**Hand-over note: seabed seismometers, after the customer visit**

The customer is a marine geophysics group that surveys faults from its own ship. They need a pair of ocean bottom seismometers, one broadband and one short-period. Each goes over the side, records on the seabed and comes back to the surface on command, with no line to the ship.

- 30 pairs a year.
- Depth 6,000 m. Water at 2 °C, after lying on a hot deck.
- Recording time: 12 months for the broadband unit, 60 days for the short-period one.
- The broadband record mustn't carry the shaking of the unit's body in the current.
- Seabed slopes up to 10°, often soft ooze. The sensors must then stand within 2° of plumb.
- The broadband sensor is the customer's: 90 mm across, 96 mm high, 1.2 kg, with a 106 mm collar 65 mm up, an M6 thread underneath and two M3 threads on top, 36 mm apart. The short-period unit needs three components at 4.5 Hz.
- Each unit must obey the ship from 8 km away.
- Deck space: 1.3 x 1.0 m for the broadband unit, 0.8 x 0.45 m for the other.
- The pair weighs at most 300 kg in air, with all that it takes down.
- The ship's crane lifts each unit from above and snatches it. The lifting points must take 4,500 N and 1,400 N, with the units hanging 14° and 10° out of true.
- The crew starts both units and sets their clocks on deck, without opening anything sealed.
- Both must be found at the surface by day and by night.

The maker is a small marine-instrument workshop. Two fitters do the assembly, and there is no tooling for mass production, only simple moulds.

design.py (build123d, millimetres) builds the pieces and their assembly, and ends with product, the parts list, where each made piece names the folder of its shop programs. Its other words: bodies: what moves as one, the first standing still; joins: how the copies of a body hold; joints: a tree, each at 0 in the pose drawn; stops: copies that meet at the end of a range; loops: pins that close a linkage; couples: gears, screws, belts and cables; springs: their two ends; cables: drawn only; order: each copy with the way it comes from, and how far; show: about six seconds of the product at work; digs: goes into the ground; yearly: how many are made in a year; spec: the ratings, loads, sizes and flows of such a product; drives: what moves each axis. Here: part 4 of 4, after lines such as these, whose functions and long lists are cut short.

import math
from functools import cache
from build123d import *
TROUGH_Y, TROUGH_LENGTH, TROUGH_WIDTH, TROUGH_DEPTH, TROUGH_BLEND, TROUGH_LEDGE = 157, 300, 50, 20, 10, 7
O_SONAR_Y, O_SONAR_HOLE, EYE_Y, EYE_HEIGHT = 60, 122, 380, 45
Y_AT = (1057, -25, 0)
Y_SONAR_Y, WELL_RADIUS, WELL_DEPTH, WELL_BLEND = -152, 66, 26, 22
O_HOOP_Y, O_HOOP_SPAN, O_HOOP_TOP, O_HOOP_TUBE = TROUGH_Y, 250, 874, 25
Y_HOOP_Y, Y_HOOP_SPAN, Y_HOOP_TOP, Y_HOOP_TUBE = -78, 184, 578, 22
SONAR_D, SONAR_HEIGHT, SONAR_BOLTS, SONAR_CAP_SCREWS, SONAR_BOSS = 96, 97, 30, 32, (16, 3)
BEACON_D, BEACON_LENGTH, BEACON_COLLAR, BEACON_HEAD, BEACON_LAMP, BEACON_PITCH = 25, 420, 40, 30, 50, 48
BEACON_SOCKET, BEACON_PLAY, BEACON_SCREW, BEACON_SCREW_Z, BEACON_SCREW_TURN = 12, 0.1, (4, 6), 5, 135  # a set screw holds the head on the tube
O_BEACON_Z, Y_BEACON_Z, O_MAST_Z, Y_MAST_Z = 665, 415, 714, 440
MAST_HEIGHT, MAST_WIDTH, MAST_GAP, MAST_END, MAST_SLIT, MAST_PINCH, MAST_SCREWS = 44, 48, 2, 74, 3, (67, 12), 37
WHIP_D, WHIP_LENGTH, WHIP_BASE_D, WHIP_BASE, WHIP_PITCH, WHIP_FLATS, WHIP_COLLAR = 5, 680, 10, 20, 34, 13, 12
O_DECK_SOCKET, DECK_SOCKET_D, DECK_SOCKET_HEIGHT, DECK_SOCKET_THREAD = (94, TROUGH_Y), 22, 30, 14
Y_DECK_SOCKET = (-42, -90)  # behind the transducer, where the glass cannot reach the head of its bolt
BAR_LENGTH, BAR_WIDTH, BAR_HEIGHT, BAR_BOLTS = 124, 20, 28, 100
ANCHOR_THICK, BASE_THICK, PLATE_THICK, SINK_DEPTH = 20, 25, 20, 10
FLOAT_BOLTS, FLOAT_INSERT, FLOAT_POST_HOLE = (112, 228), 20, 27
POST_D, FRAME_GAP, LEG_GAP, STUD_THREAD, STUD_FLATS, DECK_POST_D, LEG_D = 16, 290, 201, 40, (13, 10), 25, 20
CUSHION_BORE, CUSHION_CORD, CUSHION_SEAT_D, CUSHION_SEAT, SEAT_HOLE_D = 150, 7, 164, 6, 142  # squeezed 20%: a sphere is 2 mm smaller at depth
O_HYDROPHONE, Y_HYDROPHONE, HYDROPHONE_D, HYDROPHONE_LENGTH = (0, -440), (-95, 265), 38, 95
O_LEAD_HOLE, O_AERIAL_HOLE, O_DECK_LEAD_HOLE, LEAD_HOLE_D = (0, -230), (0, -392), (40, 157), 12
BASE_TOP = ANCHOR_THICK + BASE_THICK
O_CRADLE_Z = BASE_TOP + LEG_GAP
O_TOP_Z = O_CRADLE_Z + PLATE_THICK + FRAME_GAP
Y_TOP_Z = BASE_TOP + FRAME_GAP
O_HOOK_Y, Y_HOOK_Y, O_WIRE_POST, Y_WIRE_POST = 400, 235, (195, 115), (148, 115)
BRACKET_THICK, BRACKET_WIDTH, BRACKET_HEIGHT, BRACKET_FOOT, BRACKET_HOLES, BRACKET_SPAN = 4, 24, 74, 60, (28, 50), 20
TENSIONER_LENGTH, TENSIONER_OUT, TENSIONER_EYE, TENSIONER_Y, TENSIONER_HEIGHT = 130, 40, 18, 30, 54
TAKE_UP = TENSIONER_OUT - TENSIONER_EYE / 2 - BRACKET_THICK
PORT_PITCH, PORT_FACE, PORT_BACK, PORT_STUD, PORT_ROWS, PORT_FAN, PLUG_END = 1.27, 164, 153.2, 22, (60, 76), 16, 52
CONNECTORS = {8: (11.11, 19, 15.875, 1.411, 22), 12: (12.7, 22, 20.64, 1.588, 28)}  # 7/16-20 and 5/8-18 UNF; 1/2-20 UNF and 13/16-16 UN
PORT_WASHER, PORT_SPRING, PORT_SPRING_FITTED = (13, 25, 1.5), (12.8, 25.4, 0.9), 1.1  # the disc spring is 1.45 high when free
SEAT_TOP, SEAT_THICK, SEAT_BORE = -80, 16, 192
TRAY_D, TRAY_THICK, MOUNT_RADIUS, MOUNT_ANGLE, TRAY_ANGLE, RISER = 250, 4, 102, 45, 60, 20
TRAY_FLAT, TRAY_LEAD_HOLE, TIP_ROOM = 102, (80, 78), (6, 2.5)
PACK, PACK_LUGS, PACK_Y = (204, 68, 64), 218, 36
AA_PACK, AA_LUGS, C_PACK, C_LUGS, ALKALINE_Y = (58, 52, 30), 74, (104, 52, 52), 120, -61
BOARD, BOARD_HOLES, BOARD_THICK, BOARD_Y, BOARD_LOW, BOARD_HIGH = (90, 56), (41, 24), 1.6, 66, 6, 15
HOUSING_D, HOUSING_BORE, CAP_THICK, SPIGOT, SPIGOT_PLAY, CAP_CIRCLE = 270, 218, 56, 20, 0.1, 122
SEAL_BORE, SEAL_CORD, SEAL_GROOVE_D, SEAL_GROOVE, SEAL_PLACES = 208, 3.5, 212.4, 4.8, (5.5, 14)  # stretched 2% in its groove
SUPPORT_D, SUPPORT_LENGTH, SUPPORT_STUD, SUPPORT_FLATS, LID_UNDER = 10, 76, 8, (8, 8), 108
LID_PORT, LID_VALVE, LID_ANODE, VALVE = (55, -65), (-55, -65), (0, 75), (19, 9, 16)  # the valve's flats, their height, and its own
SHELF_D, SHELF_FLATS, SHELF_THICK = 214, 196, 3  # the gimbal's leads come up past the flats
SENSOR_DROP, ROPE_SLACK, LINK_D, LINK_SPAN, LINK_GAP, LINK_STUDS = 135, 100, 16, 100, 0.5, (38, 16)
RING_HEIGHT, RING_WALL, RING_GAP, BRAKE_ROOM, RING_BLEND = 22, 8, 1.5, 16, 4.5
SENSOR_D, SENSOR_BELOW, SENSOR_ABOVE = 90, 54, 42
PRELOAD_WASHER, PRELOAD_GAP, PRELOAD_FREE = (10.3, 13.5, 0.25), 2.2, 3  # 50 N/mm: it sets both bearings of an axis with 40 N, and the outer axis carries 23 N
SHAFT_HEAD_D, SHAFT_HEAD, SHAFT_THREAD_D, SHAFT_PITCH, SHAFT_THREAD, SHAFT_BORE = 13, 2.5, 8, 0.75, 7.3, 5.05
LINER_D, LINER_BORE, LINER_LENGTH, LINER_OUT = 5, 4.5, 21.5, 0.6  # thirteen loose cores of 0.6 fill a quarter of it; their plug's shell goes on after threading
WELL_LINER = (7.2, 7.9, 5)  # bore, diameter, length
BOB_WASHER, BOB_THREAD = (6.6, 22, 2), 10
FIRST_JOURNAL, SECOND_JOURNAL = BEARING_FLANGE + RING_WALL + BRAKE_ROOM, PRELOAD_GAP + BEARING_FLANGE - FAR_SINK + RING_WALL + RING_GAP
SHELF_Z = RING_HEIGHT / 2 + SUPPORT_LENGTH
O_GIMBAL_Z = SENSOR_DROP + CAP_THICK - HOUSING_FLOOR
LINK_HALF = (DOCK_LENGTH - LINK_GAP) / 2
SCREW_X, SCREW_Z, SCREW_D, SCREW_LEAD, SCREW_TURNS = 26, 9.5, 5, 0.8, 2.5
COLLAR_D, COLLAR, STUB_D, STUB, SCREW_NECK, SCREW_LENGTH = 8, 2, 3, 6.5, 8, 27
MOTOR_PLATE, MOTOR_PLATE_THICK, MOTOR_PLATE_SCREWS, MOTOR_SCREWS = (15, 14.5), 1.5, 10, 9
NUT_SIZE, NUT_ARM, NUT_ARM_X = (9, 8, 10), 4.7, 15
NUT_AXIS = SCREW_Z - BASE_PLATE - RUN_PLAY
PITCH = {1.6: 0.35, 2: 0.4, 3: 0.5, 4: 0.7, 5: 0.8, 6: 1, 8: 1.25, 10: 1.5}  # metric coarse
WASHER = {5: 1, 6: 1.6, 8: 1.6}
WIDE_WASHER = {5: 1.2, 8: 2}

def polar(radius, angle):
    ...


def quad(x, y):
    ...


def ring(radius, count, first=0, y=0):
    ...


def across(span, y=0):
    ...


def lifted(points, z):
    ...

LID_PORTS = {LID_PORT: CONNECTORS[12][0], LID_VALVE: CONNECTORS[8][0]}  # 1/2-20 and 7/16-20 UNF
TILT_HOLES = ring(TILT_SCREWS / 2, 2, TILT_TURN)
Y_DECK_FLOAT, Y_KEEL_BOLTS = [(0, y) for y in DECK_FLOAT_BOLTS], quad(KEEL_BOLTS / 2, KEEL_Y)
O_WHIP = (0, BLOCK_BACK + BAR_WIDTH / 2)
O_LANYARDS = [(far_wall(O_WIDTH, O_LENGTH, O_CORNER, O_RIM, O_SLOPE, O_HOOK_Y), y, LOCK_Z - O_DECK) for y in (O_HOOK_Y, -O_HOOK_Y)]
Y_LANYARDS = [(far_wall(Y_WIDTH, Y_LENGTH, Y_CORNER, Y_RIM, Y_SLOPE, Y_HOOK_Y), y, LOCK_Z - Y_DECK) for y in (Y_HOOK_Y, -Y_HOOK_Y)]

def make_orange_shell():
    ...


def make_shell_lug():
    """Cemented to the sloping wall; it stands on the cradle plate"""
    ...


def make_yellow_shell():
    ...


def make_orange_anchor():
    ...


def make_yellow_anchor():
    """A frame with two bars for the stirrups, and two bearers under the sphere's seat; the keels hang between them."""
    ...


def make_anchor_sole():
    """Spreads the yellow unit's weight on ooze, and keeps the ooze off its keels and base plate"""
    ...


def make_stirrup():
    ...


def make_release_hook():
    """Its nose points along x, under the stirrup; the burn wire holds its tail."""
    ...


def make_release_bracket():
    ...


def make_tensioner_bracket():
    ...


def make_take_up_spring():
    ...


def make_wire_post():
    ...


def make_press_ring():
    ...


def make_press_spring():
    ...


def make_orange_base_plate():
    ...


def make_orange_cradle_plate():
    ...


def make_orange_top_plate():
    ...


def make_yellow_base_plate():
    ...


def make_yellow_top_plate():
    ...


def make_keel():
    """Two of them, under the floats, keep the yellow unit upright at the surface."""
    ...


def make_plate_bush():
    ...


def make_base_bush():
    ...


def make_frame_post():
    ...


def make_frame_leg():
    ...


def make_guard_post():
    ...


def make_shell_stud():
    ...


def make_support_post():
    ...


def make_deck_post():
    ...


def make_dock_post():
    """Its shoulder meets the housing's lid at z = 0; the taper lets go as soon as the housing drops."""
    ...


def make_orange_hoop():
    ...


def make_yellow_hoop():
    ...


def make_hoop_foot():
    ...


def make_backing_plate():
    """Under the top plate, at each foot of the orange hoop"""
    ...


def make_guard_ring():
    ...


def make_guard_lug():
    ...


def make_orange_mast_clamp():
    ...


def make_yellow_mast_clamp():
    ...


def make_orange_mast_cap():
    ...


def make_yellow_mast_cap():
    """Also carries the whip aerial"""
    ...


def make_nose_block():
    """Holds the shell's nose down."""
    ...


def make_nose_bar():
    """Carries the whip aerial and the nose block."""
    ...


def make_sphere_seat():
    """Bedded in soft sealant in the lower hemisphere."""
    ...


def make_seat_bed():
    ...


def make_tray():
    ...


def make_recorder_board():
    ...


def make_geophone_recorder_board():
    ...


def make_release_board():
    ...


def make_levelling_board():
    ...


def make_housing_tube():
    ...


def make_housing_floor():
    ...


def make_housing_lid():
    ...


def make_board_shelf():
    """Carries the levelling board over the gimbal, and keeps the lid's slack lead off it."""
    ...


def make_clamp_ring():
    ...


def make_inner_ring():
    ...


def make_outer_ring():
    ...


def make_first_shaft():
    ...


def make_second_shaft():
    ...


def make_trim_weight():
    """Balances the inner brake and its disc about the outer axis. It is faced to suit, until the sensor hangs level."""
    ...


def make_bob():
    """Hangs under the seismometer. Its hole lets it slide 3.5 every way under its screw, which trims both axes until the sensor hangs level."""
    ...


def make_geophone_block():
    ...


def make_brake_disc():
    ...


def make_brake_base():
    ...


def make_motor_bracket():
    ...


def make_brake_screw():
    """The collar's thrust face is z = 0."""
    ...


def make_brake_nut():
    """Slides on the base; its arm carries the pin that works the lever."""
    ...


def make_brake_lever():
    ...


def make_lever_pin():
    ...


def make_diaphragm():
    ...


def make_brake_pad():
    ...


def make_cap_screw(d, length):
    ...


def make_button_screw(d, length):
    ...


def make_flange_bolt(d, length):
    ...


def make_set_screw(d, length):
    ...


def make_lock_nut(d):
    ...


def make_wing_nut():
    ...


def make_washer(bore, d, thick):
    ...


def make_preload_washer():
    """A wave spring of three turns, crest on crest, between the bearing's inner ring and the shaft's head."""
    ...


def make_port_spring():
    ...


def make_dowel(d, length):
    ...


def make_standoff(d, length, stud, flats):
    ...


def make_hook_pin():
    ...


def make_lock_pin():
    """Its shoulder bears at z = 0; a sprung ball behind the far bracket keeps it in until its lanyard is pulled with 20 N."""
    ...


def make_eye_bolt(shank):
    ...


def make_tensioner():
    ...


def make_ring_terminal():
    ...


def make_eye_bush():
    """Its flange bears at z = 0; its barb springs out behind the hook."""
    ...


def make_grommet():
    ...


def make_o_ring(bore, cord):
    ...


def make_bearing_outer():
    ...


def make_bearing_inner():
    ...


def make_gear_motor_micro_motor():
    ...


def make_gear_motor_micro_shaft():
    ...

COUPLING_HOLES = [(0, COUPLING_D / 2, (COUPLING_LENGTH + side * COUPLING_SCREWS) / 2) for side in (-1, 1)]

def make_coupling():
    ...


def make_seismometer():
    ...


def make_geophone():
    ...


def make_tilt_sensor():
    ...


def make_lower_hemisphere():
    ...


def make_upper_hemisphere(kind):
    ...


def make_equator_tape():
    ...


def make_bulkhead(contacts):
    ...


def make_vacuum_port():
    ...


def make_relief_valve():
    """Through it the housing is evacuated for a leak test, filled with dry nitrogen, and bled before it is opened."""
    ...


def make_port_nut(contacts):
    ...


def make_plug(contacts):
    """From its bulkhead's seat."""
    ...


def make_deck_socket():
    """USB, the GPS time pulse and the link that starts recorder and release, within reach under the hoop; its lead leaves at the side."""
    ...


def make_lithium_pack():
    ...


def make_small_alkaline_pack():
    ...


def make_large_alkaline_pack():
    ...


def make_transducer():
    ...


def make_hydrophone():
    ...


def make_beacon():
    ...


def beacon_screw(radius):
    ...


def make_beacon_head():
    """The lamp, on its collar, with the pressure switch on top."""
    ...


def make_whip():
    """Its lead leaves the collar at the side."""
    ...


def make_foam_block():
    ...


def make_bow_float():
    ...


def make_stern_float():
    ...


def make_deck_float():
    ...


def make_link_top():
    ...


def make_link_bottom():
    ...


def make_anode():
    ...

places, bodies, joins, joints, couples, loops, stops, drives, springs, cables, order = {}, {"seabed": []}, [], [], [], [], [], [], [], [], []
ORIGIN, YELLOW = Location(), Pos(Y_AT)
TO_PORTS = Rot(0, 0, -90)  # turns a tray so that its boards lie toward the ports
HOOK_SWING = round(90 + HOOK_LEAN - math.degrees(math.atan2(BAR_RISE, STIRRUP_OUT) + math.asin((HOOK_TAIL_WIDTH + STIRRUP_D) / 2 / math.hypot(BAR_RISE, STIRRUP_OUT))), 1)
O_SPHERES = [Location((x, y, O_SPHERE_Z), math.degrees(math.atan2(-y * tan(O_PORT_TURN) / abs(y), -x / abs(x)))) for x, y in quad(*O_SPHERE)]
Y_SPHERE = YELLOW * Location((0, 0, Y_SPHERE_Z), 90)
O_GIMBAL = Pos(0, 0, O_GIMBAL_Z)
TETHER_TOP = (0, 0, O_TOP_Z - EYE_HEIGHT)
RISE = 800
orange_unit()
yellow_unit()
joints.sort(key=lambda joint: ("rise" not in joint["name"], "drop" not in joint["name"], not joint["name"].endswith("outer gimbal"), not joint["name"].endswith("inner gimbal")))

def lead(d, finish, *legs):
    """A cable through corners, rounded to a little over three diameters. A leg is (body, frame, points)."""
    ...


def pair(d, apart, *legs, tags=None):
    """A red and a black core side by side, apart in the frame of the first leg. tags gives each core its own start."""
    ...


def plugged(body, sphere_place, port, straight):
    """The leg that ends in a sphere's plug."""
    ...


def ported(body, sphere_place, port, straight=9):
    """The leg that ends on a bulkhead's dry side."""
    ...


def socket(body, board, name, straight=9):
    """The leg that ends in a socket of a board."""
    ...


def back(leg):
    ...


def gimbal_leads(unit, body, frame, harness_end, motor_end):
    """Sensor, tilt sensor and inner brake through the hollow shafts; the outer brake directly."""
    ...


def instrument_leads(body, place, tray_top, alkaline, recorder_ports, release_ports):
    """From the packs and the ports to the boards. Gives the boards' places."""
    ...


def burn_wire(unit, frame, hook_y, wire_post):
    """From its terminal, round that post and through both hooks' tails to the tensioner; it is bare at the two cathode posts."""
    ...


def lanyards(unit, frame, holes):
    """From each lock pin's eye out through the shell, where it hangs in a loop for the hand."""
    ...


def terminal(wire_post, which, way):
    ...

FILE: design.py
def orange_cables():
    body, main, rubber = "orange float", O_SPHERES[2], "black rubber"
    here = lambda *points: (body, ORIGIN, points)
    instrument_leads(body, main, SEAT_TOP + TRAY_THICK, C_PACK, {"left": 3, "middle": 1, "right": 2, "corner": 6}, {"left": 5, "middle": 0, "right": 4})
    # The three battery leads join in a moulded splice before their one plug
    for k, way in ((0, [(20, 105, 528), (-50, 70, 528), (-80, -10, 528)]), (1, [(-58, 50, 536), (-88, -10, 536)]), (3, [(20, -45, 534), (-80, -35, 528)])):
        lead(5, rubber, back(plugged(body, O_SPHERES[k], 0, 16)), here(*way), plugged(body, main, 2, 18))
        for y in (PACK_Y, -PACK_Y):
            pair(1.5, (2, 0, 0), (body, O_SPHERES[k] * TO_PORTS, [(0, y, SEAT_TOP + TRAY_THICK + PACK[2]), (0, y / 2 - 50, 120)]), ported(body, O_SPHERES[k], 0, 30))
    lead(5, rubber, here((0, O_SONAR_Y, O_TOP_Z + PLATE_THICK), (0, O_SONAR_Y, 522), (-70, 28, 515), (-105, -20, 500)), plugged(body, main, 5, 40))
    foot, deck = O_CRADLE_Z + PLATE_THICK, O_TOP_Z + PLATE_THICK
    collar = deck + BAR_HEIGHT + WHIP_COLLAR / 2
    lead(5, rubber, here((*O_HYDROPHONE, foot + HYDROPHONE_LENGTH), (*O_HYDROPHONE, 520), (28, -380, 520), (45, -200, 505), (45, -135, 530)), plugged(body, main, 1, 34))
    lead(3, rubber, here((0, O_WHIP[1] + WHIP_FLATS / 2, collar), (*O_AERIAL_HOLE, collar), (*O_AERIAL_HOLE, 543), (-22, -360, 543), (-30, -140, 546), (-30, -95, 546)), plugged(body, main, 0, 36))
    lead(4, rubber, here((O_DECK_SOCKET[0] - DECK_SOCKET_D / 2, TROUGH_Y, deck + 14), (*O_DECK_LEAD_HOLE, deck + 14), (*O_DECK_LEAD_HOLE, 540), (62, 60, 540), (80, -20, 540), (60, -190, 544)), plugged(body, main, 6, 30))
    splice = (*O_LEAD_HOLE, 150)
    lead(5, rubber, here(splice, (*O_LEAD_HOLE, 330)), plugged(body, main, 4, 35))
    for which, way in ((1, [(-235, -170, 110), (-235, 20, 100)]), (2, [(-160, -200, 100)]), (3, [(160, -200, 100)])):
        lead(2.5, rubber, here(splice, (*O_LEAD_HOLE, 125), *way, *terminal(O_WIRE_POST, which, -1)))
    lid = O_GIMBAL_Z + LID_UNDER + CAP_THICK
    coil = [(*polar(74, angle), lid + 38 - angle / 20) for angle in range(200, -1, -40)]
    lead(6, rubber, back(plugged(body, main, 3, 26)), ("sensor housing", ORIGIN, [*coil, (100, -45, lid + 60), (100, -65, lid + 88), (*LID_PORT, lid + 88), (*LID_PORT, lid + PLUG_END)]))
    bight = [(0, -52, lid + 62), (32, -52, lid + 59), (32, 52, lid + 55), (-5, 52, lid + 52)]
    lead(4, "yellow plastic", here(TETHER_TOP), ("sensor housing", ORIGIN, [*bight, (0, 0, lid + EYE_HEIGHT)]))  # recovery rope
    board, flat, level = O_GIMBAL * Pos(0, 0, SHELF_Z + SHELF_THICK + BOARD_LOW), SHELF_FLATS / 2, SHELF_Z + SHELF_THICK + 2
    past = ("sensor housing", O_GIMBAL, [(flat + 4, 20, SHELF_Z - 12)])
    gimbal_leads("orange", "sensor housing", O_GIMBAL, [socket("sensor housing", board, "west", 61)], [past, socket("sensor housing", board, "east", 57)])
    # The lid's lead lies in a loop on the shelf, which lets the lid be lifted 200 mm; its one plug is then in the open, 28 mm down the tube.
    loop = [(*LID_PORT, LID_UNDER + CAP_THICK - PORT_STUD), *lifted([LID_PORT, (82, -25), (78, 45), (25, 78)], level)]
    pair(2, (2.2, 2.2, 0), ("sensor housing", O_GIMBAL, loop), socket("sensor housing", board, "left", 45))
    lanyards("orange", ORIGIN, O_LANYARDS)
    burn_wire("orange", ORIGIN, O_HOOK_Y, O_WIRE_POST)


def yellow_cables():
    body, rubber, under = "yellow float", "black rubber", Y_TOP_Z - 13
    here = lambda *points: (body, YELLOW, points)
    centre = SEAT_TOP + RISER + RING_HEIGHT / 2
    tray = centre + RING_HEIGHT / 2 + SUPPORT_LENGTH
    inside = Y_SPHERE * TO_PORTS
    boards = instrument_leads(body, Y_SPHERE, tray + TRAY_THICK, AA_PACK, {"middle": 5, "right": 3, "corner": 0}, {"left": 1, "middle": 2, "right": 4})
    pair(1.5, (2, 0, 0), back(socket(body, boards[0], "left", 6)), socket(body, boards[2], "left", 6))
    up = lambda side: (body, inside, [(side * TRAY_LEAD_HOLE[0], TRAY_LEAD_HOLE[1], tray + z) for z in (-18, 20)])
    gimbal_leads("yellow", body, inside * Pos(0, 0, centre), [up(-1), socket(body, boards[2], "west", 22)], [up(1), socket(body, boards[2], "east", 22)])
    deck, collar = Y_TOP_Z + PLATE_THICK, Y_MAST_Z + (MAST_HEIGHT + WHIP_COLLAR) / 2
    way = [(0, Y_SONAR_Y), (50, -140), (108, -50), (108, 50), (62, 130), (25, 175), (25, 256), (68, 256)]
    lead(5, rubber, here((0, Y_SONAR_Y, deck), *lifted(way, under)), plugged(body, Y_SPHERE, 1, 40))
    whip_y, over = Y_HOOP_Y - WHIP_PITCH, deck + 7
    way = [(-61, -72), (-80, -40), (-80, 240), (-38, 240)]  # down through the well, then aft over the top plate
    lead(3, rubber, here((WHIP_FLATS / 2 - Y_HOOP_SPAN / 2, whip_y, collar), (-61, whip_y, collar), (*way[0], 425), *lifted(way, over), (*way[-1], under)), plugged(body, Y_SPHERE, 2, 32))
    way = [(Y_DECK_SOCKET[0] + DECK_SOCKET_D / 2, Y_DECK_SOCKET[1]), (40, -62), (78, -38), (78, 240), (0, 240)]
    lead(4, rubber, here(*lifted(way, over)), plugged(body, Y_SPHERE, 0, 60))
    lead(5, rubber, here((*Y_HYDROPHONE, BASE_TOP + HYDROPHONE_LENGTH), (*Y_HYDROPHONE, 158), (-68, 255, 185)), plugged(body, Y_SPHERE, 5, 45))
    splice = (75, 205, 90)
    lead(5, rubber, here(splice, (75, 205, 150)), plugged(body, Y_SPHERE, 4, 40))
    for which, way in ((1, [(0, 150, 58), (-110, 148, 58)]), (2, [(0, 135, 58), (-112, 70, 58), (-125, -20, 60)]), (3, [(70, 125, 58), (112, 70, 58), (120, -30, 58)])):
        lead(2.5, rubber, here(splice, (75, 205, 60), *way, *terminal(Y_WIRE_POST, which, 1)))
    lanyards("yellow", YELLOW, Y_LANYARDS)
    burn_wire("yellow", YELLOW, Y_HOOK_Y, Y_WIRE_POST)


orange_cables()
yellow_cables()


def copies(name, piece):
    return [place * piece for place in places[name]]


if __name__ == "__main__":
    assembly = Compound(children=[
        *copies("Orange shell", make_orange_shell()),  # Orange shell
        *copies("Shell lug", make_shell_lug()),  # Shell lug
        *copies("Yellow shell", make_yellow_shell()),  # Yellow shell
        *copies("Orange anchor", make_orange_anchor()),  # Orange anchor
        *copies("Yellow anchor", make_yellow_anchor()),  # Yellow anchor
        *copies("Anchor sole", make_anchor_sole()),  # Anchor sole
        *copies("Stirrup", make_stirrup()),  # Stirrup
        *copies("Release hook", make_release_hook()),  # Release hook
        *copies("Release bracket", make_release_bracket()),  # Release bracket
        *copies("Tensioner bracket", make_tensioner_bracket()),  # Tensioner bracket
        *copies("Take-up spring", make_take_up_spring()),  # Take-up spring
        *copies("Wire post", make_wire_post()),  # Wire post
        *copies("Orange base plate", make_orange_base_plate()),  # Orange base plate
        *copies("Orange cradle plate", make_orange_cradle_plate()),  # Orange cradle plate
        *copies("Orange top plate", make_orange_top_plate()),  # Orange top plate
        *copies("Yellow base plate", make_yellow_base_plate()),  # Yellow base plate
        *copies("Yellow top plate", make_yellow_top_plate()),  # Yellow top plate
        *copies("Press ring", make_press_ring()),  # Press ring
        *copies("Press spring", make_press_spring()),  # Press spring
        *copies("Plate bush", make_plate_bush()),  # Plate bush
        *copies("Base bush", make_base_bush()),  # Base bush
        *copies("Frame post", make_frame_post()),  # Frame post
        *copies("Frame leg", make_frame_leg()),  # Frame leg
        *copies("Shell stud", make_shell_stud()),  # Shell stud
        *copies("Deck post", make_deck_post()),  # Deck post
        *copies("Dock post", make_dock_post()),  # Dock post
        *copies("Keel", make_keel()),  # Keel
        *copies("Orange hoop", make_orange_hoop()),  # Orange hoop
        *copies("Yellow hoop", make_yellow_hoop()),  # Yellow hoop
        *copies("Hoop foot", make_hoop_foot()),  # Hoop foot
        *copies("Backing plate", make_backing_plate()),  # Backing plate
        *copies("Guard post", make_guard_post()),  # Guard post
        *copies("Guard ring", make_guard_ring()),  # Guard ring
        *copies("Guard lug", make_guard_lug()),  # Guard lug
        *copies("Orange mast clamp", make_orange_mast_clamp()),  # Orange mast clamp
        *copies("Yellow mast clamp", make_yellow_mast_clamp()),  # Yellow mast clamp
        *copies("Orange mast cap", make_orange_mast_cap()),  # Orange mast cap
        *copies("Yellow mast cap", make_yellow_mast_cap()),  # Yellow mast cap
        *copies("Nose block", make_nose_block()),  # Nose block
        *copies("Nose bar", make_nose_bar()),  # Nose bar
        *copies("Sphere seat", make_sphere_seat()),  # Sphere seat
        *copies("Seat bed", make_seat_bed()),  # Seat bed
        *copies("Tray", make_tray()),  # Tray
        *copies("Recorder board", make_recorder_board()),  # Recorder board
        *copies("Geophone recorder board", make_geophone_recorder_board()),  # Geophone recorder board
        *copies("Release board", make_release_board()),  # Release board
        *copies("Levelling board", make_levelling_board()),  # Levelling board
        *copies("Housing tube", make_housing_tube()),  # Housing tube
        *copies("Housing floor", make_housing_floor()),  # Housing floor
        *copies("Housing lid", make_housing_lid()),  # Housing lid

        *copies("Board shelf", make_board_shelf()),  # Board shelf
        *copies("Support post", make_support_post()),  # Support post
        *copies("Outer ring", make_outer_ring()),  # Outer ring
        *copies("Inner ring", make_inner_ring()),  # Inner ring
        *copies("Clamp ring", make_clamp_ring()),  # Clamp ring
        *copies("First shaft", make_first_shaft()),  # First shaft
        *copies("Second shaft", make_second_shaft()),  # Second shaft
        *copies("Trim weight", make_trim_weight()),  # Trim weight
        *copies("Bob", make_bob()),  # Bob
        *copies("Geophone block", make_geophone_block()),  # Geophone block
        *copies("Brake disc", make_brake_disc()),  # Brake disc
        *copies("Brake base", make_brake_base()),  # Brake base
        *copies("Motor bracket", make_motor_bracket()),  # Motor bracket
        *copies("Brake screw", make_brake_screw()),  # Brake screw
        *copies("Brake nut", make_brake_nut()),  # Brake nut
        *copies("Brake lever", make_brake_lever()),  # Brake lever
        *copies("Lever pin", make_lever_pin()),  # Lever pin
        *copies("Diaphragm", make_diaphragm()),  # Diaphragm
        *copies("Brake pad", make_brake_pad()),  # Brake pad
        *copies("Lower hemisphere", make_lower_hemisphere()),  # Lower hemisphere
        *copies("Instrument hemisphere", make_upper_hemisphere("Instrument hemisphere")),  # Instrument hemisphere
        *copies("Broadband hemisphere", make_upper_hemisphere("Broadband hemisphere")),  # Broadband hemisphere
        *copies("Battery hemisphere", make_upper_hemisphere("Battery hemisphere")),  # Battery hemisphere
        *copies("Equator tape", make_equator_tape()),  # Equator tape
        *copies("Bulkhead", make_bulkhead(8)),  # Bulkhead
        *copies("Bulkhead 12-way", make_bulkhead(12)),  # Bulkhead 12-way
        *copies("Vacuum port", make_vacuum_port()),  # Vacuum port
        *copies("Relief valve", make_relief_valve()),  # Relief valve
        *copies("Port washer", make_washer(*PORT_WASHER)),  # Port washer
        *copies("Port spring", make_port_spring()),  # Port spring
        *copies("Port nut", make_port_nut(8)),  # Port nut
        *copies("Port nut 12-way", make_port_nut(12)),  # Port nut 12-way
        *copies("Plug", make_plug(8)),  # Plug
        *copies("Plug 12-way", make_plug(12)),  # Plug 12-way
        *copies("Deck socket", make_deck_socket()),  # Deck socket
        *copies("Shorting plug", make_plug(8)),  # Shorting plug
        *copies("Lithium pack", make_lithium_pack()),  # Lithium pack
        *copies("Large alkaline pack", make_large_alkaline_pack()),  # Large alkaline pack
        *copies("Small alkaline pack", make_small_alkaline_pack()),  # Small alkaline pack
        *copies("Seismometer", make_seismometer()),  # Seismometer
        *copies("Geophone", make_geophone()),  # Geophone
        *copies("Horizontal geophone", make_geophone()),  # Horizontal geophone
        *copies("Tilt sensor", make_tilt_sensor()),  # Tilt sensor
        *copies("Transducer", make_transducer()),  # Transducer
        *copies("Hydrophone", make_hydrophone()),  # Hydrophone
        *copies("Beacon", make_beacon()),  # Beacon
        *copies("Beacon head", make_beacon_head()),  # Beacon head
        *copies("Whip", make_whip()),  # Whip
        *copies("Foam block", make_foam_block()),  # Foam block
        *copies("Bow float", make_bow_float()),  # Bow float
        *copies("Stern float", make_stern_float()),  # Stern float
        *copies("Deck float", make_deck_float()),  # Deck float
        *copies("Link top", make_link_top()),  # Link top
        *copies("Link bottom", make_link_bottom()),  # Link bottom
        *copies("Anode", make_anode()),  # Anode
        *copies("Gear motor", make_gear_motor_micro_motor()),  # Gear motor
        *copies("Gear motor shaft", make_gear_motor_micro_shaft()),  # Gear motor shaft
        *copies("Coupling", make_coupling()),  # Coupling
        *copies("Bearing outer ring", make_bearing_outer()),  # Bearing outer ring
        *copies("Bearing inner ring", make_bearing_inner()),  # Bearing inner ring
        *copies("Preload washer", make_preload_washer()),  # Preload washer
        *copies("O-ring", make_o_ring(SEAL_GROOVE_D, SEAL_CORD)),  # O-ring
        *copies("Sphere cushion", make_o_ring(CUSHION_BORE, CUSHION_CORD)),  # Sphere cushion
        *copies("Eye bush", make_eye_bush()),  # Eye bush
        *copies("Shaft liner", make_washer(LINER_BORE, LINER_D, LINER_LENGTH)),  # Shaft liner
        *copies("Well liner", make_washer(*WELL_LINER)),  # Well liner
        *copies("Grommet", make_grommet()),  # Grommet
        *copies("Eye bolt", make_eye_bolt(17)),  # Eye bolt
        *copies("Long eye bolt", make_eye_bolt(35)),  # Long eye bolt
        *copies("Hook pin", make_hook_pin()),  # Hook pin
        *copies("Lock pin", make_lock_pin()),  # Lock pin
        *copies("Tensioner", make_tensioner()),  # Tensioner
        *copies("Wing nut", make_wing_nut()),  # Wing nut
        *copies("Ring terminal", make_ring_terminal()),  # Ring terminal
        *copies("Nylon washer M8", make_washer(8.4, 16, 1.6)),  # Nylon washer M8
        *copies("Washer M5", make_washer(5.3, 10, WASHER[5])),  # Washer M5
        *copies("Wide washer M5", make_washer(5.3, 15, WIDE_WASHER[5])),  # Wide washer M5
        *copies("Wide washer M6", make_washer(*BOB_WASHER)),  # Wide washer M6
        *copies("Wide washer M8", make_washer(8.4, 24, WIDE_WASHER[8])),  # Wide washer M8
        *copies("Washer M6", make_washer(6.4, 12, WASHER[6])),  # Washer M6
        *copies("Washer M8", make_washer(8.4, 16, WASHER[8])),  # Washer M8
        *copies("Dowel 3x10", make_dowel(3, 10)),  # Dowel 3x10
        *copies("Standoff M3x6", make_standoff(3, 6, 3, 5.5)),  # Standoff M3x6
        *copies("Standoff M3x15", make_standoff(3, 15, 6, 5.5)),  # Standoff M3x15
        *copies("Standoff M4x20", make_standoff(4, 20, 8, 7)),  # Standoff M4x20
        *copies("Cap screw M1.6x3", make_cap_screw(1.6, 3)),  # Cap screw M1.6x3
        *copies("Cap screw M2x6", make_cap_screw(2, 6)),  # Cap screw M2x6
        *copies("Cap screw M3x5", make_cap_screw(3, 5)),  # Cap screw M3x5
        *copies("Cap screw M3x8", make_cap_screw(3, 8)),  # Cap screw M3x8
        *copies("Cap screw M3x10", make_cap_screw(3, 10)),  # Cap screw M3x10
        *copies("Cap screw M3x30", make_cap_screw(3, 30)),  # Cap screw M3x30
        *copies("Cap screw M4x8", make_cap_screw(4, 8)),  # Cap screw M4x8
        *copies("Cap screw M4x12", make_cap_screw(4, 12)),  # Cap screw M4x12
        *copies("Cap screw M4x16", make_cap_screw(4, 16)),  # Cap screw M4x16
        *copies("Cap screw M4x30", make_cap_screw(4, 30)),  # Cap screw M4x30
        *copies("Cap screw M5x25", make_cap_screw(5, 25)),  # Cap screw M5x25
        *copies("Cap screw M5x30", make_cap_screw(5, 30)),  # Cap screw M5x30
        *copies("Cap screw M5x40", make_cap_screw(5, 40)),  # Cap screw M5x40
        *copies("Cap screw M5x45", make_cap_screw(5, 45)),  # Cap screw M5x45
        *copies("Cap screw M5x60", make_cap_screw(5, 60)),  # Cap screw M5x60
        *copies("Cap screw M6x50", make_cap_screw(6, 50)),  # Cap screw M6x50
        *copies("Cap screw M6x60", make_cap_screw(6, 60)),  # Cap screw M6x60
        *copies("Cap screw M8x12", make_cap_screw(8, 12)),  # Cap screw M8x12
        *copies("Button screw M3x12", make_button_screw(3, 12)),  # Button screw M3x12
        *copies("Button screw M5x16", make_button_screw(5, 16)),  # Button screw M5x16
        *copies("Button screw M6x20", make_button_screw(6, 20)),  # Button screw M6x20
        *copies("Button screw M8x16", make_button_screw(8, 16)),  # Button screw M8x16
        *copies("Set screw M2x3", make_set_screw(2, 3)),  # Set screw M2x3
        *copies("Set screw M4x6", make_set_screw(*BEACON_SCREW)),  # Set screw M4x6
        *copies("Flange bolt M6x16", make_flange_bolt(6, 16)),  # Flange bolt M6x16
        *copies("Flange bolt M6x30", make_flange_bolt(6, 30)),  # Flange bolt M6x30
        *copies("Flange bolt M6x35", make_flange_bolt(6, 35)),  # Flange bolt M6x35
        *copies("Flange bolt M8x30", make_flange_bolt(8, 30)),  # Flange bolt M8x30
        *copies("Flange bolt M8x35", make_flange_bolt(8, 35)),  # Flange bolt M8x35
        *copies("Flange bolt M8x40", make_flange_bolt(8, 40)),  # Flange bolt M8x40
        *copies("Flange bolt M10x40", make_flange_bolt(10, 40)),  # Flange bolt M10x40
        *copies("Lock nut M6", make_lock_nut(6)),  # Lock nut M6
        *copies("Lock nut M8", make_lock_nut(8)),  # Lock nut M8
        *copies("Lock nut M10", make_lock_nut(10)),  # Lock nut M10
    ])

STAINLESS, TURNING_STAINLESS, TITANIUM, ALUMINIUM, ACETAL = "stainless steel 316", "stainless steel 303", "titanium grade 2", "aluminium 6061-T6", "acetal (POM)"
SPRING_WIRE = STAINLESS
DUPLEX = "duplex stainless steel 1.4462"
MOTOR, BEARING = "micro metal gear motor N20, 12 V, 100 rpm", "flanged ball bearing F6700ZZ, 10 x 15 x 4"
BEACON, LINK = "submersible LED flasher with its own cells and pressure switch, 7000 m", "galvanic timed release link, 12 h, M8 studs"


def male(d, z0, z1, pitch=None):
    return {"male": True, "d": d, "pitch": pitch or PITCH[d], "from": [0, 0, z0], "to": [0, 0, z1]}


def female(d, start, end, pitch=None):
    return {"male": False, "d": d, "pitch": pitch or PITCH[d], "from": list(start), "to": list(end)}


def made(folder, material, finish, **more):
    return {"folder": folder, "material": material, "finish": finish, **more}


def unit(name, material, finish, grams, *threads):
    return {"bought": name, "material": material, "finish": finish, "grams": grams, **({"threads": list(threads)} if threads else {})}


def standard(name):
    return {"bought": name, "material": STAINLESS, "finish": "stainless steel"}


def flange_bolt(d, length):
    """Titanium like the posts: stainless would pit in the crevices of the plates."""
    return unit(f"hex flange bolt M{d} x {length}, titanium, DIN 6921", TITANIUM, "titanium", round(0.0031 * d * d * (length + 3 * d), 1), male(d, 0, -length))


def bulkhead(contacts, thread, grams):
    stud, _, sleeve, pitch, _ = CONNECTORS[contacts]
    return unit(f"wet-mate bulkhead connector with face seal, micro circular, {thread}, 300 V 5 A, 700 bar", TITANIUM, "titanium", grams, male(stud, 0, -PORT_STUD, PORT_PITCH), male(sleeve, 10, 24, pitch))


def plug(name, contacts, finish, grams):
    sleeve, pitch = CONNECTORS[contacts][2:4]
    return unit(f"wet-mate {name} with locking sleeve, micro circular, 300 V 5 A", ACETAL, finish, grams, female(sleeve, (0, 0, 10), (0, 0, 24), pitch))


def port_nut(contacts, thread, grams):
    return unit(f"thin nut {thread}", STAINLESS, "stainless steel", grams, female(CONNECTORS[contacts][0], (0, 0, 0), (0, 0, 6), PORT_PITCH))


def standoff(d, length, stud, grams):
    return unit(f"male-female hexagon standoff M{d} x {length} + {stud}, brass", "brass", "brass", grams, male(d, 0, -stud), female(d, (0, 0, length), (0, 0, length - min(length - 1, 3.5 * d))))


BRAKES = [drive["joint"] for drive in drives]
HOOKS = [joint["name"] for joint in joints if joint["name"].endswith("hook")]
LOCKS = {joint["name"]: joint["range"][1] for joint in joints if joint["name"].endswith("lock pin")}
TENSIONERS = [joint["name"] for joint in joints if joint["name"].endswith("tensioner")]
SWINGS = [joint["name"] for joint in joints if joint["name"].endswith("gimbal")]

product = {
    "name": "Ocean bottom seismometers, broadband and short-period",
    "yearly": 30,
    "pieces": {
        "Orange shell": made("orange_shell", "ASA", "#f2601a plastic"),
        "Shell lug": made("shell_lug", "ASA", "black plastic"),
        "Yellow shell": made("yellow_shell", "HDPE", "#f0a814 plastic"),
        "Orange anchor": made("orange_anchor", "mild steel S235", "#3a3a3c paint"),
        "Yellow anchor": made("yellow_anchor", "mild steel S235", "black paint"),
        "Anchor sole": made("anchor_sole", "mild steel S235", "black paint"),
        "Stirrup": made("stirrup", "mild steel S235", "black paint"),
        "Release hook": made("release_hook", STAINLESS, "stainless steel"),
        "Release bracket": made("release_bracket", STAINLESS, "stainless steel"),
        "Tensioner bracket": made("tensioner_bracket", STAINLESS, "stainless steel"),
        "Take-up spring": made("take_up_spring", SPRING_WIRE, "stainless steel"),
        "Wire post": made("wire_post", ACETAL, "white plastic"),
        "Orange base plate": made("orange_base_plate", "HDPE", "black plastic"),
        "Orange cradle plate": made("orange_cradle_plate", "HDPE", "black plastic"),
        "Orange top plate": made("orange_top_plate", "HDPE", "black plastic"),
        "Yellow base plate": made("yellow_base_plate", "HDPE", "black plastic"),
        "Yellow top plate": made("yellow_top_plate", "HDPE", "black plastic"),
        "Press ring": made("press_ring", "HDPE", "black plastic"),
        "Press spring": made("press_spring", SPRING_WIRE, "stainless steel"),
        "Plate bush": made("plate_bush", TITANIUM, "titanium"),
        "Base bush": made("base_bush", TITANIUM, "titanium"),
        "Frame post": made("frame_post", TITANIUM, "titanium"),
        "Frame leg": made("frame_leg", TITANIUM, "titanium"),
        "Shell stud": made("shell_stud", TITANIUM, "titanium", threads=[male(8, 0, -STUD_THREAD)]),
        "Deck post": made("deck_post", TITANIUM, "titanium"),
        "Dock post": made("dock_post", ACETAL, "white plastic"),
        "Keel": made("keel", STAINLESS, "stainless steel"),
        "Orange hoop": made("orange_hoop", DUPLEX, "polished stainless steel"),
        "Yellow hoop": made("yellow_hoop", STAINLESS, "stainless steel"),
        "Hoop foot": made("hoop_foot", DUPLEX, "stainless steel"),
        "Backing plate": made("backing_plate", STAINLESS, "stainless steel"),
        "Guard post": made("guard_post", STAINLESS, "stainless steel"),
        "Guard ring": made("guard_ring", STAINLESS, "stainless steel"),
        "Guard lug": made("guard_lug", STAINLESS, "stainless steel"),
        "Orange mast clamp": made("orange_mast_clamp", ACETAL, "black plastic"),
        "Yellow mast clamp": made("yellow_mast_clamp", ACETAL, "black plastic"),
        "Orange mast cap": made("orange_mast_cap", ACETAL, "black plastic"),
        "Yellow mast cap": made("yellow_mast_cap", ACETAL, "black plastic"),
        "Nose block": made("nose_block", ACETAL, "black plastic"),
        "Nose bar": made("nose_bar", TITANIUM, "titanium"),
        "Sphere seat": made("sphere_seat", "PVC", "grey plastic"),
        "Tray": made("tray", "aluminium 5052-H32", "aluminium"),
        "Recorder board": made("recorder_board", "FR4", "green"),
        "Geophone recorder board": made("geophone_recorder_board", "FR4", "green"),
        "Release board": made("release_board", "FR4", "green"),
        "Levelling board": made("levelling_board", "FR4", "green"),
        "Housing tube": made("housing_tube", "aluminium 7075-T6", "grey anodised aluminium"),
        "Housing floor": made("housing_floor", "aluminium 7075-T6", "grey anodised aluminium"),
        "Housing lid": made("housing_lid", "aluminium 7075-T6", "grey anodised aluminium"),
        "Board shelf": made("board_shelf", "aluminium 5052-H32", "aluminium"),
        "Support post": made("support_post", ALUMINIUM, "aluminium", threads=[male(4, 0, -SUPPORT_STUD)]),
        "Outer ring": made("outer_ring", ALUMINIUM, "anodised aluminium"),
        "Inner ring": made("inner_ring", ALUMINIUM, "anodised aluminium"),
        "Clamp ring": made("clamp_ring", ALUMINIUM, "anodised aluminium"),
        "First shaft": made("first_shaft", TURNING_STAINLESS, "stainless steel", threads=[male(SHAFT_THREAD_D, -FIRST_JOURNAL, -FIRST_JOURNAL - SHAFT_THREAD, SHAFT_PITCH)]),
        "Second shaft": made("second_shaft", TURNING_STAINLESS, "stainless steel", threads=[male(SHAFT_THREAD_D, -SECOND_JOURNAL, -SECOND_JOURNAL - SHAFT_THREAD, SHAFT_PITCH)]),
        "Trim weight": made("trim_weight", "brass C360", "brass"),
        "Bob": made("bob", "brass C360", "brass"),
        "Geophone block": made("geophone_block", ALUMINIUM, "aluminium"),
        "Brake disc": made("brake_disc", TURNING_STAINLESS, "stainless steel"),
        "Brake base": made("brake_base", ALUMINIUM, "aluminium"),
        "Motor bracket": made("motor_bracket", "stainless steel 304", "stainless steel"),
        "Brake screw": made("brake_screw", TURNING_STAINLESS, "stainless steel", threads=[male(SCREW_D, SCREW_NECK, SCREW_LENGTH, SCREW_LEAD)]),
        "Brake nut": made("brake_nut", "phosphor bronze", "bronze", threads=[female(SCREW_D, (0, -NUT_SIZE[1] / 2, NUT_AXIS), (0, NUT_SIZE[1] / 2, NUT_AXIS), SCREW_LEAD)]),
        "Brake lever": made("brake_lever", ALUMINIUM, "grey anodised aluminium"),
        "Lever pin": made("lever_pin", TURNING_STAINLESS, "stainless steel"),
        "Diaphragm": made("diaphragm", "stainless spring steel 301", "stainless steel", flexible=True),
        "Brake pad": made("brake_pad", "phenolic laminate", "brown plastic"),
        "Lower hemisphere": unit("13 inch glass hemisphere, 7000 m", "borosilicate glass", "clear", 4250),
        "Instrument hemisphere": unit("13 inch glass hemisphere with seven ports, 7000 m", "borosilicate glass", "clear", 4230),
        "Broadband hemisphere": unit("13 inch glass hemisphere with eight ports, 7000 m", "borosilicate glass", "clear", 4225),
        "Battery hemisphere": unit("13 inch glass hemisphere with two ports, 7000 m", "borosilicate glass", "clear", 4240),
        "Equator tape": unit("butyl sealing tape with protective wrap, 40 mm", "rubber", "black rubber", 75),
        "Seat bed": unit("pourable polyurethane rubber, 30 Shore A, 3 mm bed", "polyurethane rubber", "black rubber", 50),
        "Bulkhead": bulkhead(8, "2 to 8 contacts, 7/16-20", 32),
        "Bulkhead 12-way": bulkhead(12, "12 contacts, 1/2-20", 48),
        "Vacuum port": unit("self-sealing vacuum port, 7/16-20", TITANIUM, "titanium", 24, male(CONNECTORS[8][0], 0, -PORT_STUD, PORT_PITCH)),
        "Relief valve": unit("relief valve with face seal, hand bleed and vacuum port, opens at 0.7 bar inside, 7/16-20, 700 bar", TITANIUM, "titanium", 24, male(LID_PORTS[LID_VALVE], 0, -PORT_STUD, PORT_PITCH)),
        "Port washer": unit("nylon washer 13 x 25 x 1.5", "nylon PA66", "white plastic", 0.6),
        "Port spring": unit("disc spring 12.8 x 25.4 x 0.9, free height 1.45", "stainless spring steel 301", "stainless steel", 2.7),
        "Port nut": port_nut(8, "7/16-20", 6),
        "Port nut 12-way": port_nut(12, "1/2-20", 9),
        "Plug": plug("keyed plug", 8, "red plastic", 22),
        "Plug 12-way": plug("keyed 12-way plug", 12, "red plastic", 38),
        "Deck socket": unit("wet-mate moulded socket with M6 foot, micro circular, 8 contacts, 300 V 5 A, 700 bar", "polyurethane", "black plastic", 35, female(6, (0, 0, 0), (0, 0, DECK_SOCKET_THREAD)),
                            male(CONNECTORS[8][2], DECK_SOCKET_HEIGHT + 10, DECK_SOCKET_HEIGHT + 24, CONNECTORS[8][3])),
        "Shorting plug": plug("shorting plug", 8, "black plastic", 22),
        "Lithium pack": unit("primary lithium battery pack, 12 D cells, 10.8 V 76 Ah, with protection diodes, fuse and thermistor", "cells in PVC", "blue plastic", 1300),
        "Large alkaline pack": unit("alkaline battery pack, 8 C cells, 12 V 7.8 Ah", "cells in PVC", "dark grey plastic", 570),
        "Small alkaline pack": unit("alkaline battery pack, 8 AA cells, 12 V 2.8 Ah", "cells in PVC", "dark grey plastic", 205),
        "Seismometer": unit("three-component broadband seismometer, 120 s, 9 to 36 V 0.18 W", "aluminium", "green paint", 1200, female(6, (0, 0, -SENSOR_BELOW), (0, 0, BOB_THREAD - SENSOR_BELOW)),
                            *[female(3, (x, y, SENSOR_ABOVE), (x, y, SENSOR_ABOVE - 7)) for x, y in TILT_HOLES]),
        "Geophone": unit("geophone, vertical type, 4.5 Hz", "steel", "zinc steel", 80),
        "Horizontal geophone": unit("geophone, horizontal type, 4.5 Hz", "steel", "zinc steel", 80),
        "Tilt sensor": unit("two-axis tilt sensor, 360 degrees, I2C, 3.3 V 0.01 W", "ABS", "black plastic", 8),
        "Transducer": unit("acoustic transducer, 9 to 14 kHz, 10 km, 7000 m", "piezoceramic in polyurethane", "black plastic", 1250, *[female(6, (x, y, 0), (x, y, 14)) for x, y in ring(SONAR_BOLTS, 3, 90)]),
        "Hydrophone": unit("deep-sea hydrophone with preamplifier, 0.01 Hz to 8 kHz, 12 V 0.01 W", "piezoceramic in polyurethane", "black plastic", 190, female(8, (0, 0, 0), (0, 0, 20))),
        "Beacon": unit(BEACON, TITANIUM, "#7d7d80 paint", 380),
        "Beacon head": unit(BEACON, "polycarbonate", "#9a9cb4 plastic", 60, female(BEACON_SCREW[0], beacon_screw(BEACON_COLLAR / 2), beacon_screw(BEACON_D / 2))),
        "Whip": unit("submersible whip aerial, 433 MHz, M10 base", "glass fibre", "black plastic", 45, male(WHIP_BASE_D, 0, -WHIP_BASE)),
        "Foam block": unit("syntactic buoyancy block, 6000 m, 0.52 kg/l, cored", "glass microspheres in epoxy", "white plastic", 6030),
        "Bow float": unit("syntactic buoyancy module with two M8 inserts, 11 l, 6000 m, 0.52 kg/l", "glass microspheres in epoxy", "white plastic", 5740, *[female(8, (x, y, 0), (x, y, -FLOAT_INSERT)) for x, y in quad(*FLOAT_BOLTS)[2:]]),
        "Stern float": unit("syntactic buoyancy module with two M8 inserts, 8 l, 6000 m, 0.52 kg/l", "glass microspheres in epoxy", "white plastic", 4200, *[female(8, (x, y, 0), (x, y, -FLOAT_INSERT)) for x, y in quad(*FLOAT_BOLTS)[:2]]),
        "Deck float": unit("syntactic buoyancy block with two M8 inserts, 6000 m, 0.52 kg/l", "glass microspheres in epoxy", "white plastic", 600, *[female(8, (x, y, 0), (x, y, FLOAT_INSERT)) for x, y in Y_DECK_FLOAT]),
        "Link top": unit(LINK, "magnesium", "aluminium", 32, male(8, LINK_HALF, LINK_HALF + LINK_STUDS[0])),
        "Link bottom": unit(LINK, "magnesium", "aluminium", 26, male(8, LINK_HALF, LINK_HALF + LINK_STUDS[1])),
        "Anode": unit("zinc anode 50 mm, M8 stud", "zinc", "zinc", 240, male(8, 0, -16)),
        "Gear motor": unit(MOTOR, "steel", "zinc steel", 8.5, *[female(1.6, (x, 0, 0), (x, 0, -1.5)) for x, _ in across(MOTOR_SCREWS)]),
        "Gear motor shaft": unit(MOTOR, "steel", "steel", 1.5),
        "Coupling": unit("flexible beam coupling 9 x 12, bores 3, set screws", "aluminium", "aluminium", 1.7, *[female(2, hole, (0, STUB_D / 2, hole[2])) for hole in COUPLING_HOLES]),
        "Bearing outer ring": unit(BEARING, "stainless steel 440C", "steel", 1.3),
        "Bearing inner ring": unit(BEARING, "stainless steel 440C", "steel", 0.8),
        "Preload washer": unit(f"crest-to-crest wave spring {PRELOAD_WASHER[0]} x {PRELOAD_WASHER[1]}, three turns of {PRELOAD_WASHER[2]} strip with 3.5 waves, free height {PRELOAD_FREE}, 50 N/mm",
                               "stainless spring steel 17-7 PH", "stainless steel", 0.35),
        "O-ring": {"bought": f"ORING {SEAL_BORE}x{SEAL_CORD}", "material": "rubber NBR"},
        "Sphere cushion": {"bought": f"ORING {CUSHION_BORE}x{CUSHION_CORD}", "material": "rubber NBR"},
        "Eye bush": unit("snap bush for an 8 mm hole, bore 5", "nylon PA66", "black plastic", 0.4),
        "Shaft liner": unit("nylon sleeving 4.5 x 5, cut to length", "nylon PA66", "white plastic", 0.1),
        "Well liner": unit("nylon sleeving 7.2 x 7.9, cut to length", "nylon PA66", "white plastic", 0.1),
        "Grommet": unit("push-in rubber grommet, bore 8, for a 12 mm hole in 4 mm sheet", "rubber", "black rubber", 0.7),
        "Eye bolt": unit("eye bolt DIN580 M10, 230 kg, A4", STAINLESS, "stainless steel", 93, male(10, 0, -17)),
        "Long eye bolt": unit("eye bolt M10 x 35, 230 kg, A4", STAINLESS, "stainless steel", 104, male(10, 0, -35)),
        "Hook pin": unit("shoulder screw 8 x 20, M6, ISO 7379, A4", STAINLESS, "stainless steel", 16, male(6, -BRACKET_SPAN, -BRACKET_SPAN - 11)),
        "Lock pin": unit("detent pin 6 x 20 with lanyard eye, stainless, 17 kN double shear", STAINLESS, "stainless steel", 8.2),
        "Tensioner": unit("eye screw DIN 444 LB M8 x 130, A4", STAINLESS, "stainless steel", 56, male(8, -12, -TENSIONER_LENGTH)),
        "Wing nut": standard("DIN315 M8"),
        "Ring terminal": unit("ring terminal M6, 1.5 mm2, sealed", STAINLESS, "stainless steel", 3),
        "Nylon washer M8": {"bought": "NYLON M8"},
        "Washer M5": standard("ISO7089 M5"),
        "Wide washer M5": unit("large washer M5, 5.3 x 15 x 1.2, ISO 7093, A4", STAINLESS, "stainless steel", 1.5),
        "Wide washer M6": unit("extra large washer M6, 6.6 x 22 x 2, ISO 7094, A4", STAINLESS, "stainless steel", 5.5),
        "Wide washer M8": unit("large washer M8, 8.4 x 24 x 2, ISO 7093, titanium", TITANIUM, "titanium", 3.6),
        "Washer M6": standard("ISO7089 M6"),
        "Washer M8": standard("ISO7089 M8"),
        "Dowel 3x10": standard("ISO2338 3x10"),
        "Standoff M3x6": standoff(3, 6, 3, 1.2),
        "Standoff M3x15": standoff(3, 15, 6, 3),
        "Standoff M4x20": standoff(4, 20, 8, 6.5),
        "Cap screw M1.6x3": standard("ISO4762 M1.6x3"),
        "Cap screw M2x6": standard("ISO4762 M2x6"),
        "Cap screw M3x5": standard("ISO4762 M3x5"),
        "Cap screw M3x8": standard("ISO4762 M3x8"),
        "Cap screw M3x10": standard("ISO4762 M3x10"),
        "Cap screw M3x30": standard("ISO4762 M3x30"),
        "Cap screw M4x8": standard("ISO4762 M4x8"),
        "Cap screw M4x12": standard("ISO4762 M4x12"),
        "Cap screw M4x16": standard("ISO4762 M4x16"),
        "Cap screw M4x30": standard("ISO4762 M4x30"),
        "Cap screw M5x25": standard("ISO4762 M5x25"),
        "Cap screw M5x30": standard("ISO4762 M5x30"),
        "Cap screw M5x40": standard("ISO4762 M5x40"),
        "Cap screw M5x45": standard("ISO4762 M5x45"),
        "Cap screw M5x60": standard("ISO4762 M5x60"),
        "Cap screw M6x50": standard("ISO4762 M6x50"),
        "Cap screw M6x60": standard("ISO4762 M6x60"),
        "Cap screw M8x12": {"bought": "ISO4762 M8x12", "finish": "zinc steel"},
        "Button screw M3x12": standard("ISO7380 M3x12"),
        "Button screw M5x16": standard("ISO7380 M5x16"),
        "Button screw M6x20": standard("ISO7380 M6x20"),
        "Button screw M8x16": standard("ISO7380 M8x16"),
        "Set screw M2x3": standard("ISO4026 M2x3"),
        "Set screw M4x6": standard("ISO4026 M4x6"),
        "Flange bolt M6x16": flange_bolt(6, 16),
        "Flange bolt M6x30": flange_bolt(6, 30),
        "Flange bolt M6x35": flange_bolt(6, 35),
        "Flange bolt M8x30": flange_bolt(8, 30),
        "Flange bolt M8x35": flange_bolt(8, 35),
        "Flange bolt M8x40": flange_bolt(8, 40),
        "Flange bolt M10x40": flange_bolt(10, 40),
        "Lock nut M6": standard("ISO7040 M6"),
        "Lock nut M8": standard("ISO7040 M8"),
        "Lock nut M10": standard("ISO7040 M10"),
    },
    "bodies": bodies,
    "joins": joins,  # screws in metal that have no lock nut are set with thread-locker
    "joints": joints,
    "stops": stops,
    "loops": loops,
    "couples": couples,
    "drives": drives,
    "springs": springs,
    "digs": ["Housing floor-1", "Housing tube-1"],  # it settles in the ooze
    # Rails of each unit: 10.8 V from the lithium packs, 0.05 A mean (yellow 0.04 A), fused at 1 A, for the recorder and, behind a switch of its own, seismometer, hydrophone and levelling board;
    # 12 V from the alkaline pack, 0.4 mA while it listens and 0.5 to 1 A while the wire burns, fused at 2 A, for the release board, which the lithium packs back up through a diode and the boards' link;
    # 3.3 V, 0.25 A, from each board's own regulator; 5 V, 0.02 A, from a low-noise regulator, for the converters' analogue side alone.
    # Inner brake motor: DRV8871 on the levelling board, limited to 0.1 A when it shuts (0.03 N m, 35 N on the pad) and 0.4 A when it opens (0.12 N m), a pair through the outer hollow shaft.
    # Outer brake motor: the second DRV8871, a pair to the east socket.
    # Tilt sensor: I2C of the levelling board. Seismometer or geophones: three ADS1283 of the recorder. Both by the grey harness through the hollow shafts;
    # the sensor housing's ten cores go by a 12-way connector at each end.
    # Hydrophone: the fourth ADS1283, by its own bulkhead. Transducer: amplifier and push-pull stage of the release board, 100 V or more from a 1:12 transformer for 10 ms, by its own bulkhead.
    # Deck socket: USB, GPS time pulse and start link, by its own bulkhead. The link, in the deck lead and in the shorting plug, starts recorder and release;
    # both then latch on, so that the clock runs on while plugs are swapped, until a command by USB switches them off.
    # Burn wire and two cathodes: three MOSFETs of the release board, by one bulkhead and a moulded splice. Whip: radio module, by a coaxial lead.
    # The beacons have their own cells. There is no stop button and no fan; the fuses cut the drives.
    "cables": cables,
    "order": order,
    "show": [
        {"move": LOCKS, "seconds": 0.6},
        {"move": {"sensor drop": SENSOR_DROP, **{name: -360 * SCREW_TURNS for name in BRAKES}}, "seconds": 1.8},
        {"move": {name: 25 for name in SWINGS}, "seconds": 0.5},
        {"move": {name: 0 for name in SWINGS}, "seconds": 0.5},
        {"move": {name: 0 for name in BRAKES}, "seconds": 1.8},
        {"move": {**{name: TAKE_UP for name in TENSIONERS}, **{name: HOOK_SWING for name in HOOKS}}, "seconds": 0.4},
        {"move": {"orange rise": ROPE_SLACK, "yellow rise": ROPE_SLACK, "sensor drop": SENSOR_DROP + ROPE_SLACK}, "seconds": 0.3},
        {"move": {"orange rise": RISE, "yellow rise": RISE}, "seconds": 1.2},
    ],
    "spec": {
        "grams": 293000,
        "volts": 10.8,  # the release has its own 12 V
        # Spheres and sensor housing also bear 610 bar from outside, at 6000 m
        # Each unit hangs tilted from its hoop, and a ship's crane snatches it with 2 g.
        "loads": [{"on": "Orange hoop-1", "newtons": 4500, "way": [0, 0.24, 0.97], "at": [0, O_HOOP_Y, O_HOOP_TOP]},
                  {"on": "Yellow hoop-1", "newtons": 1400, "way": [0, -0.17, 0.985], "at": [Y_AT[0], Y_AT[1] + Y_HOOP_Y, Y_HOOP_TOP]}],
        "work": [{"drive": name, "by": "motor", "out": f"{name} nut", "travel": SCREW_TURNS * SCREW_LEAD, "newtons": 20, "rated": 30} for name in BRAKES],
    },
}
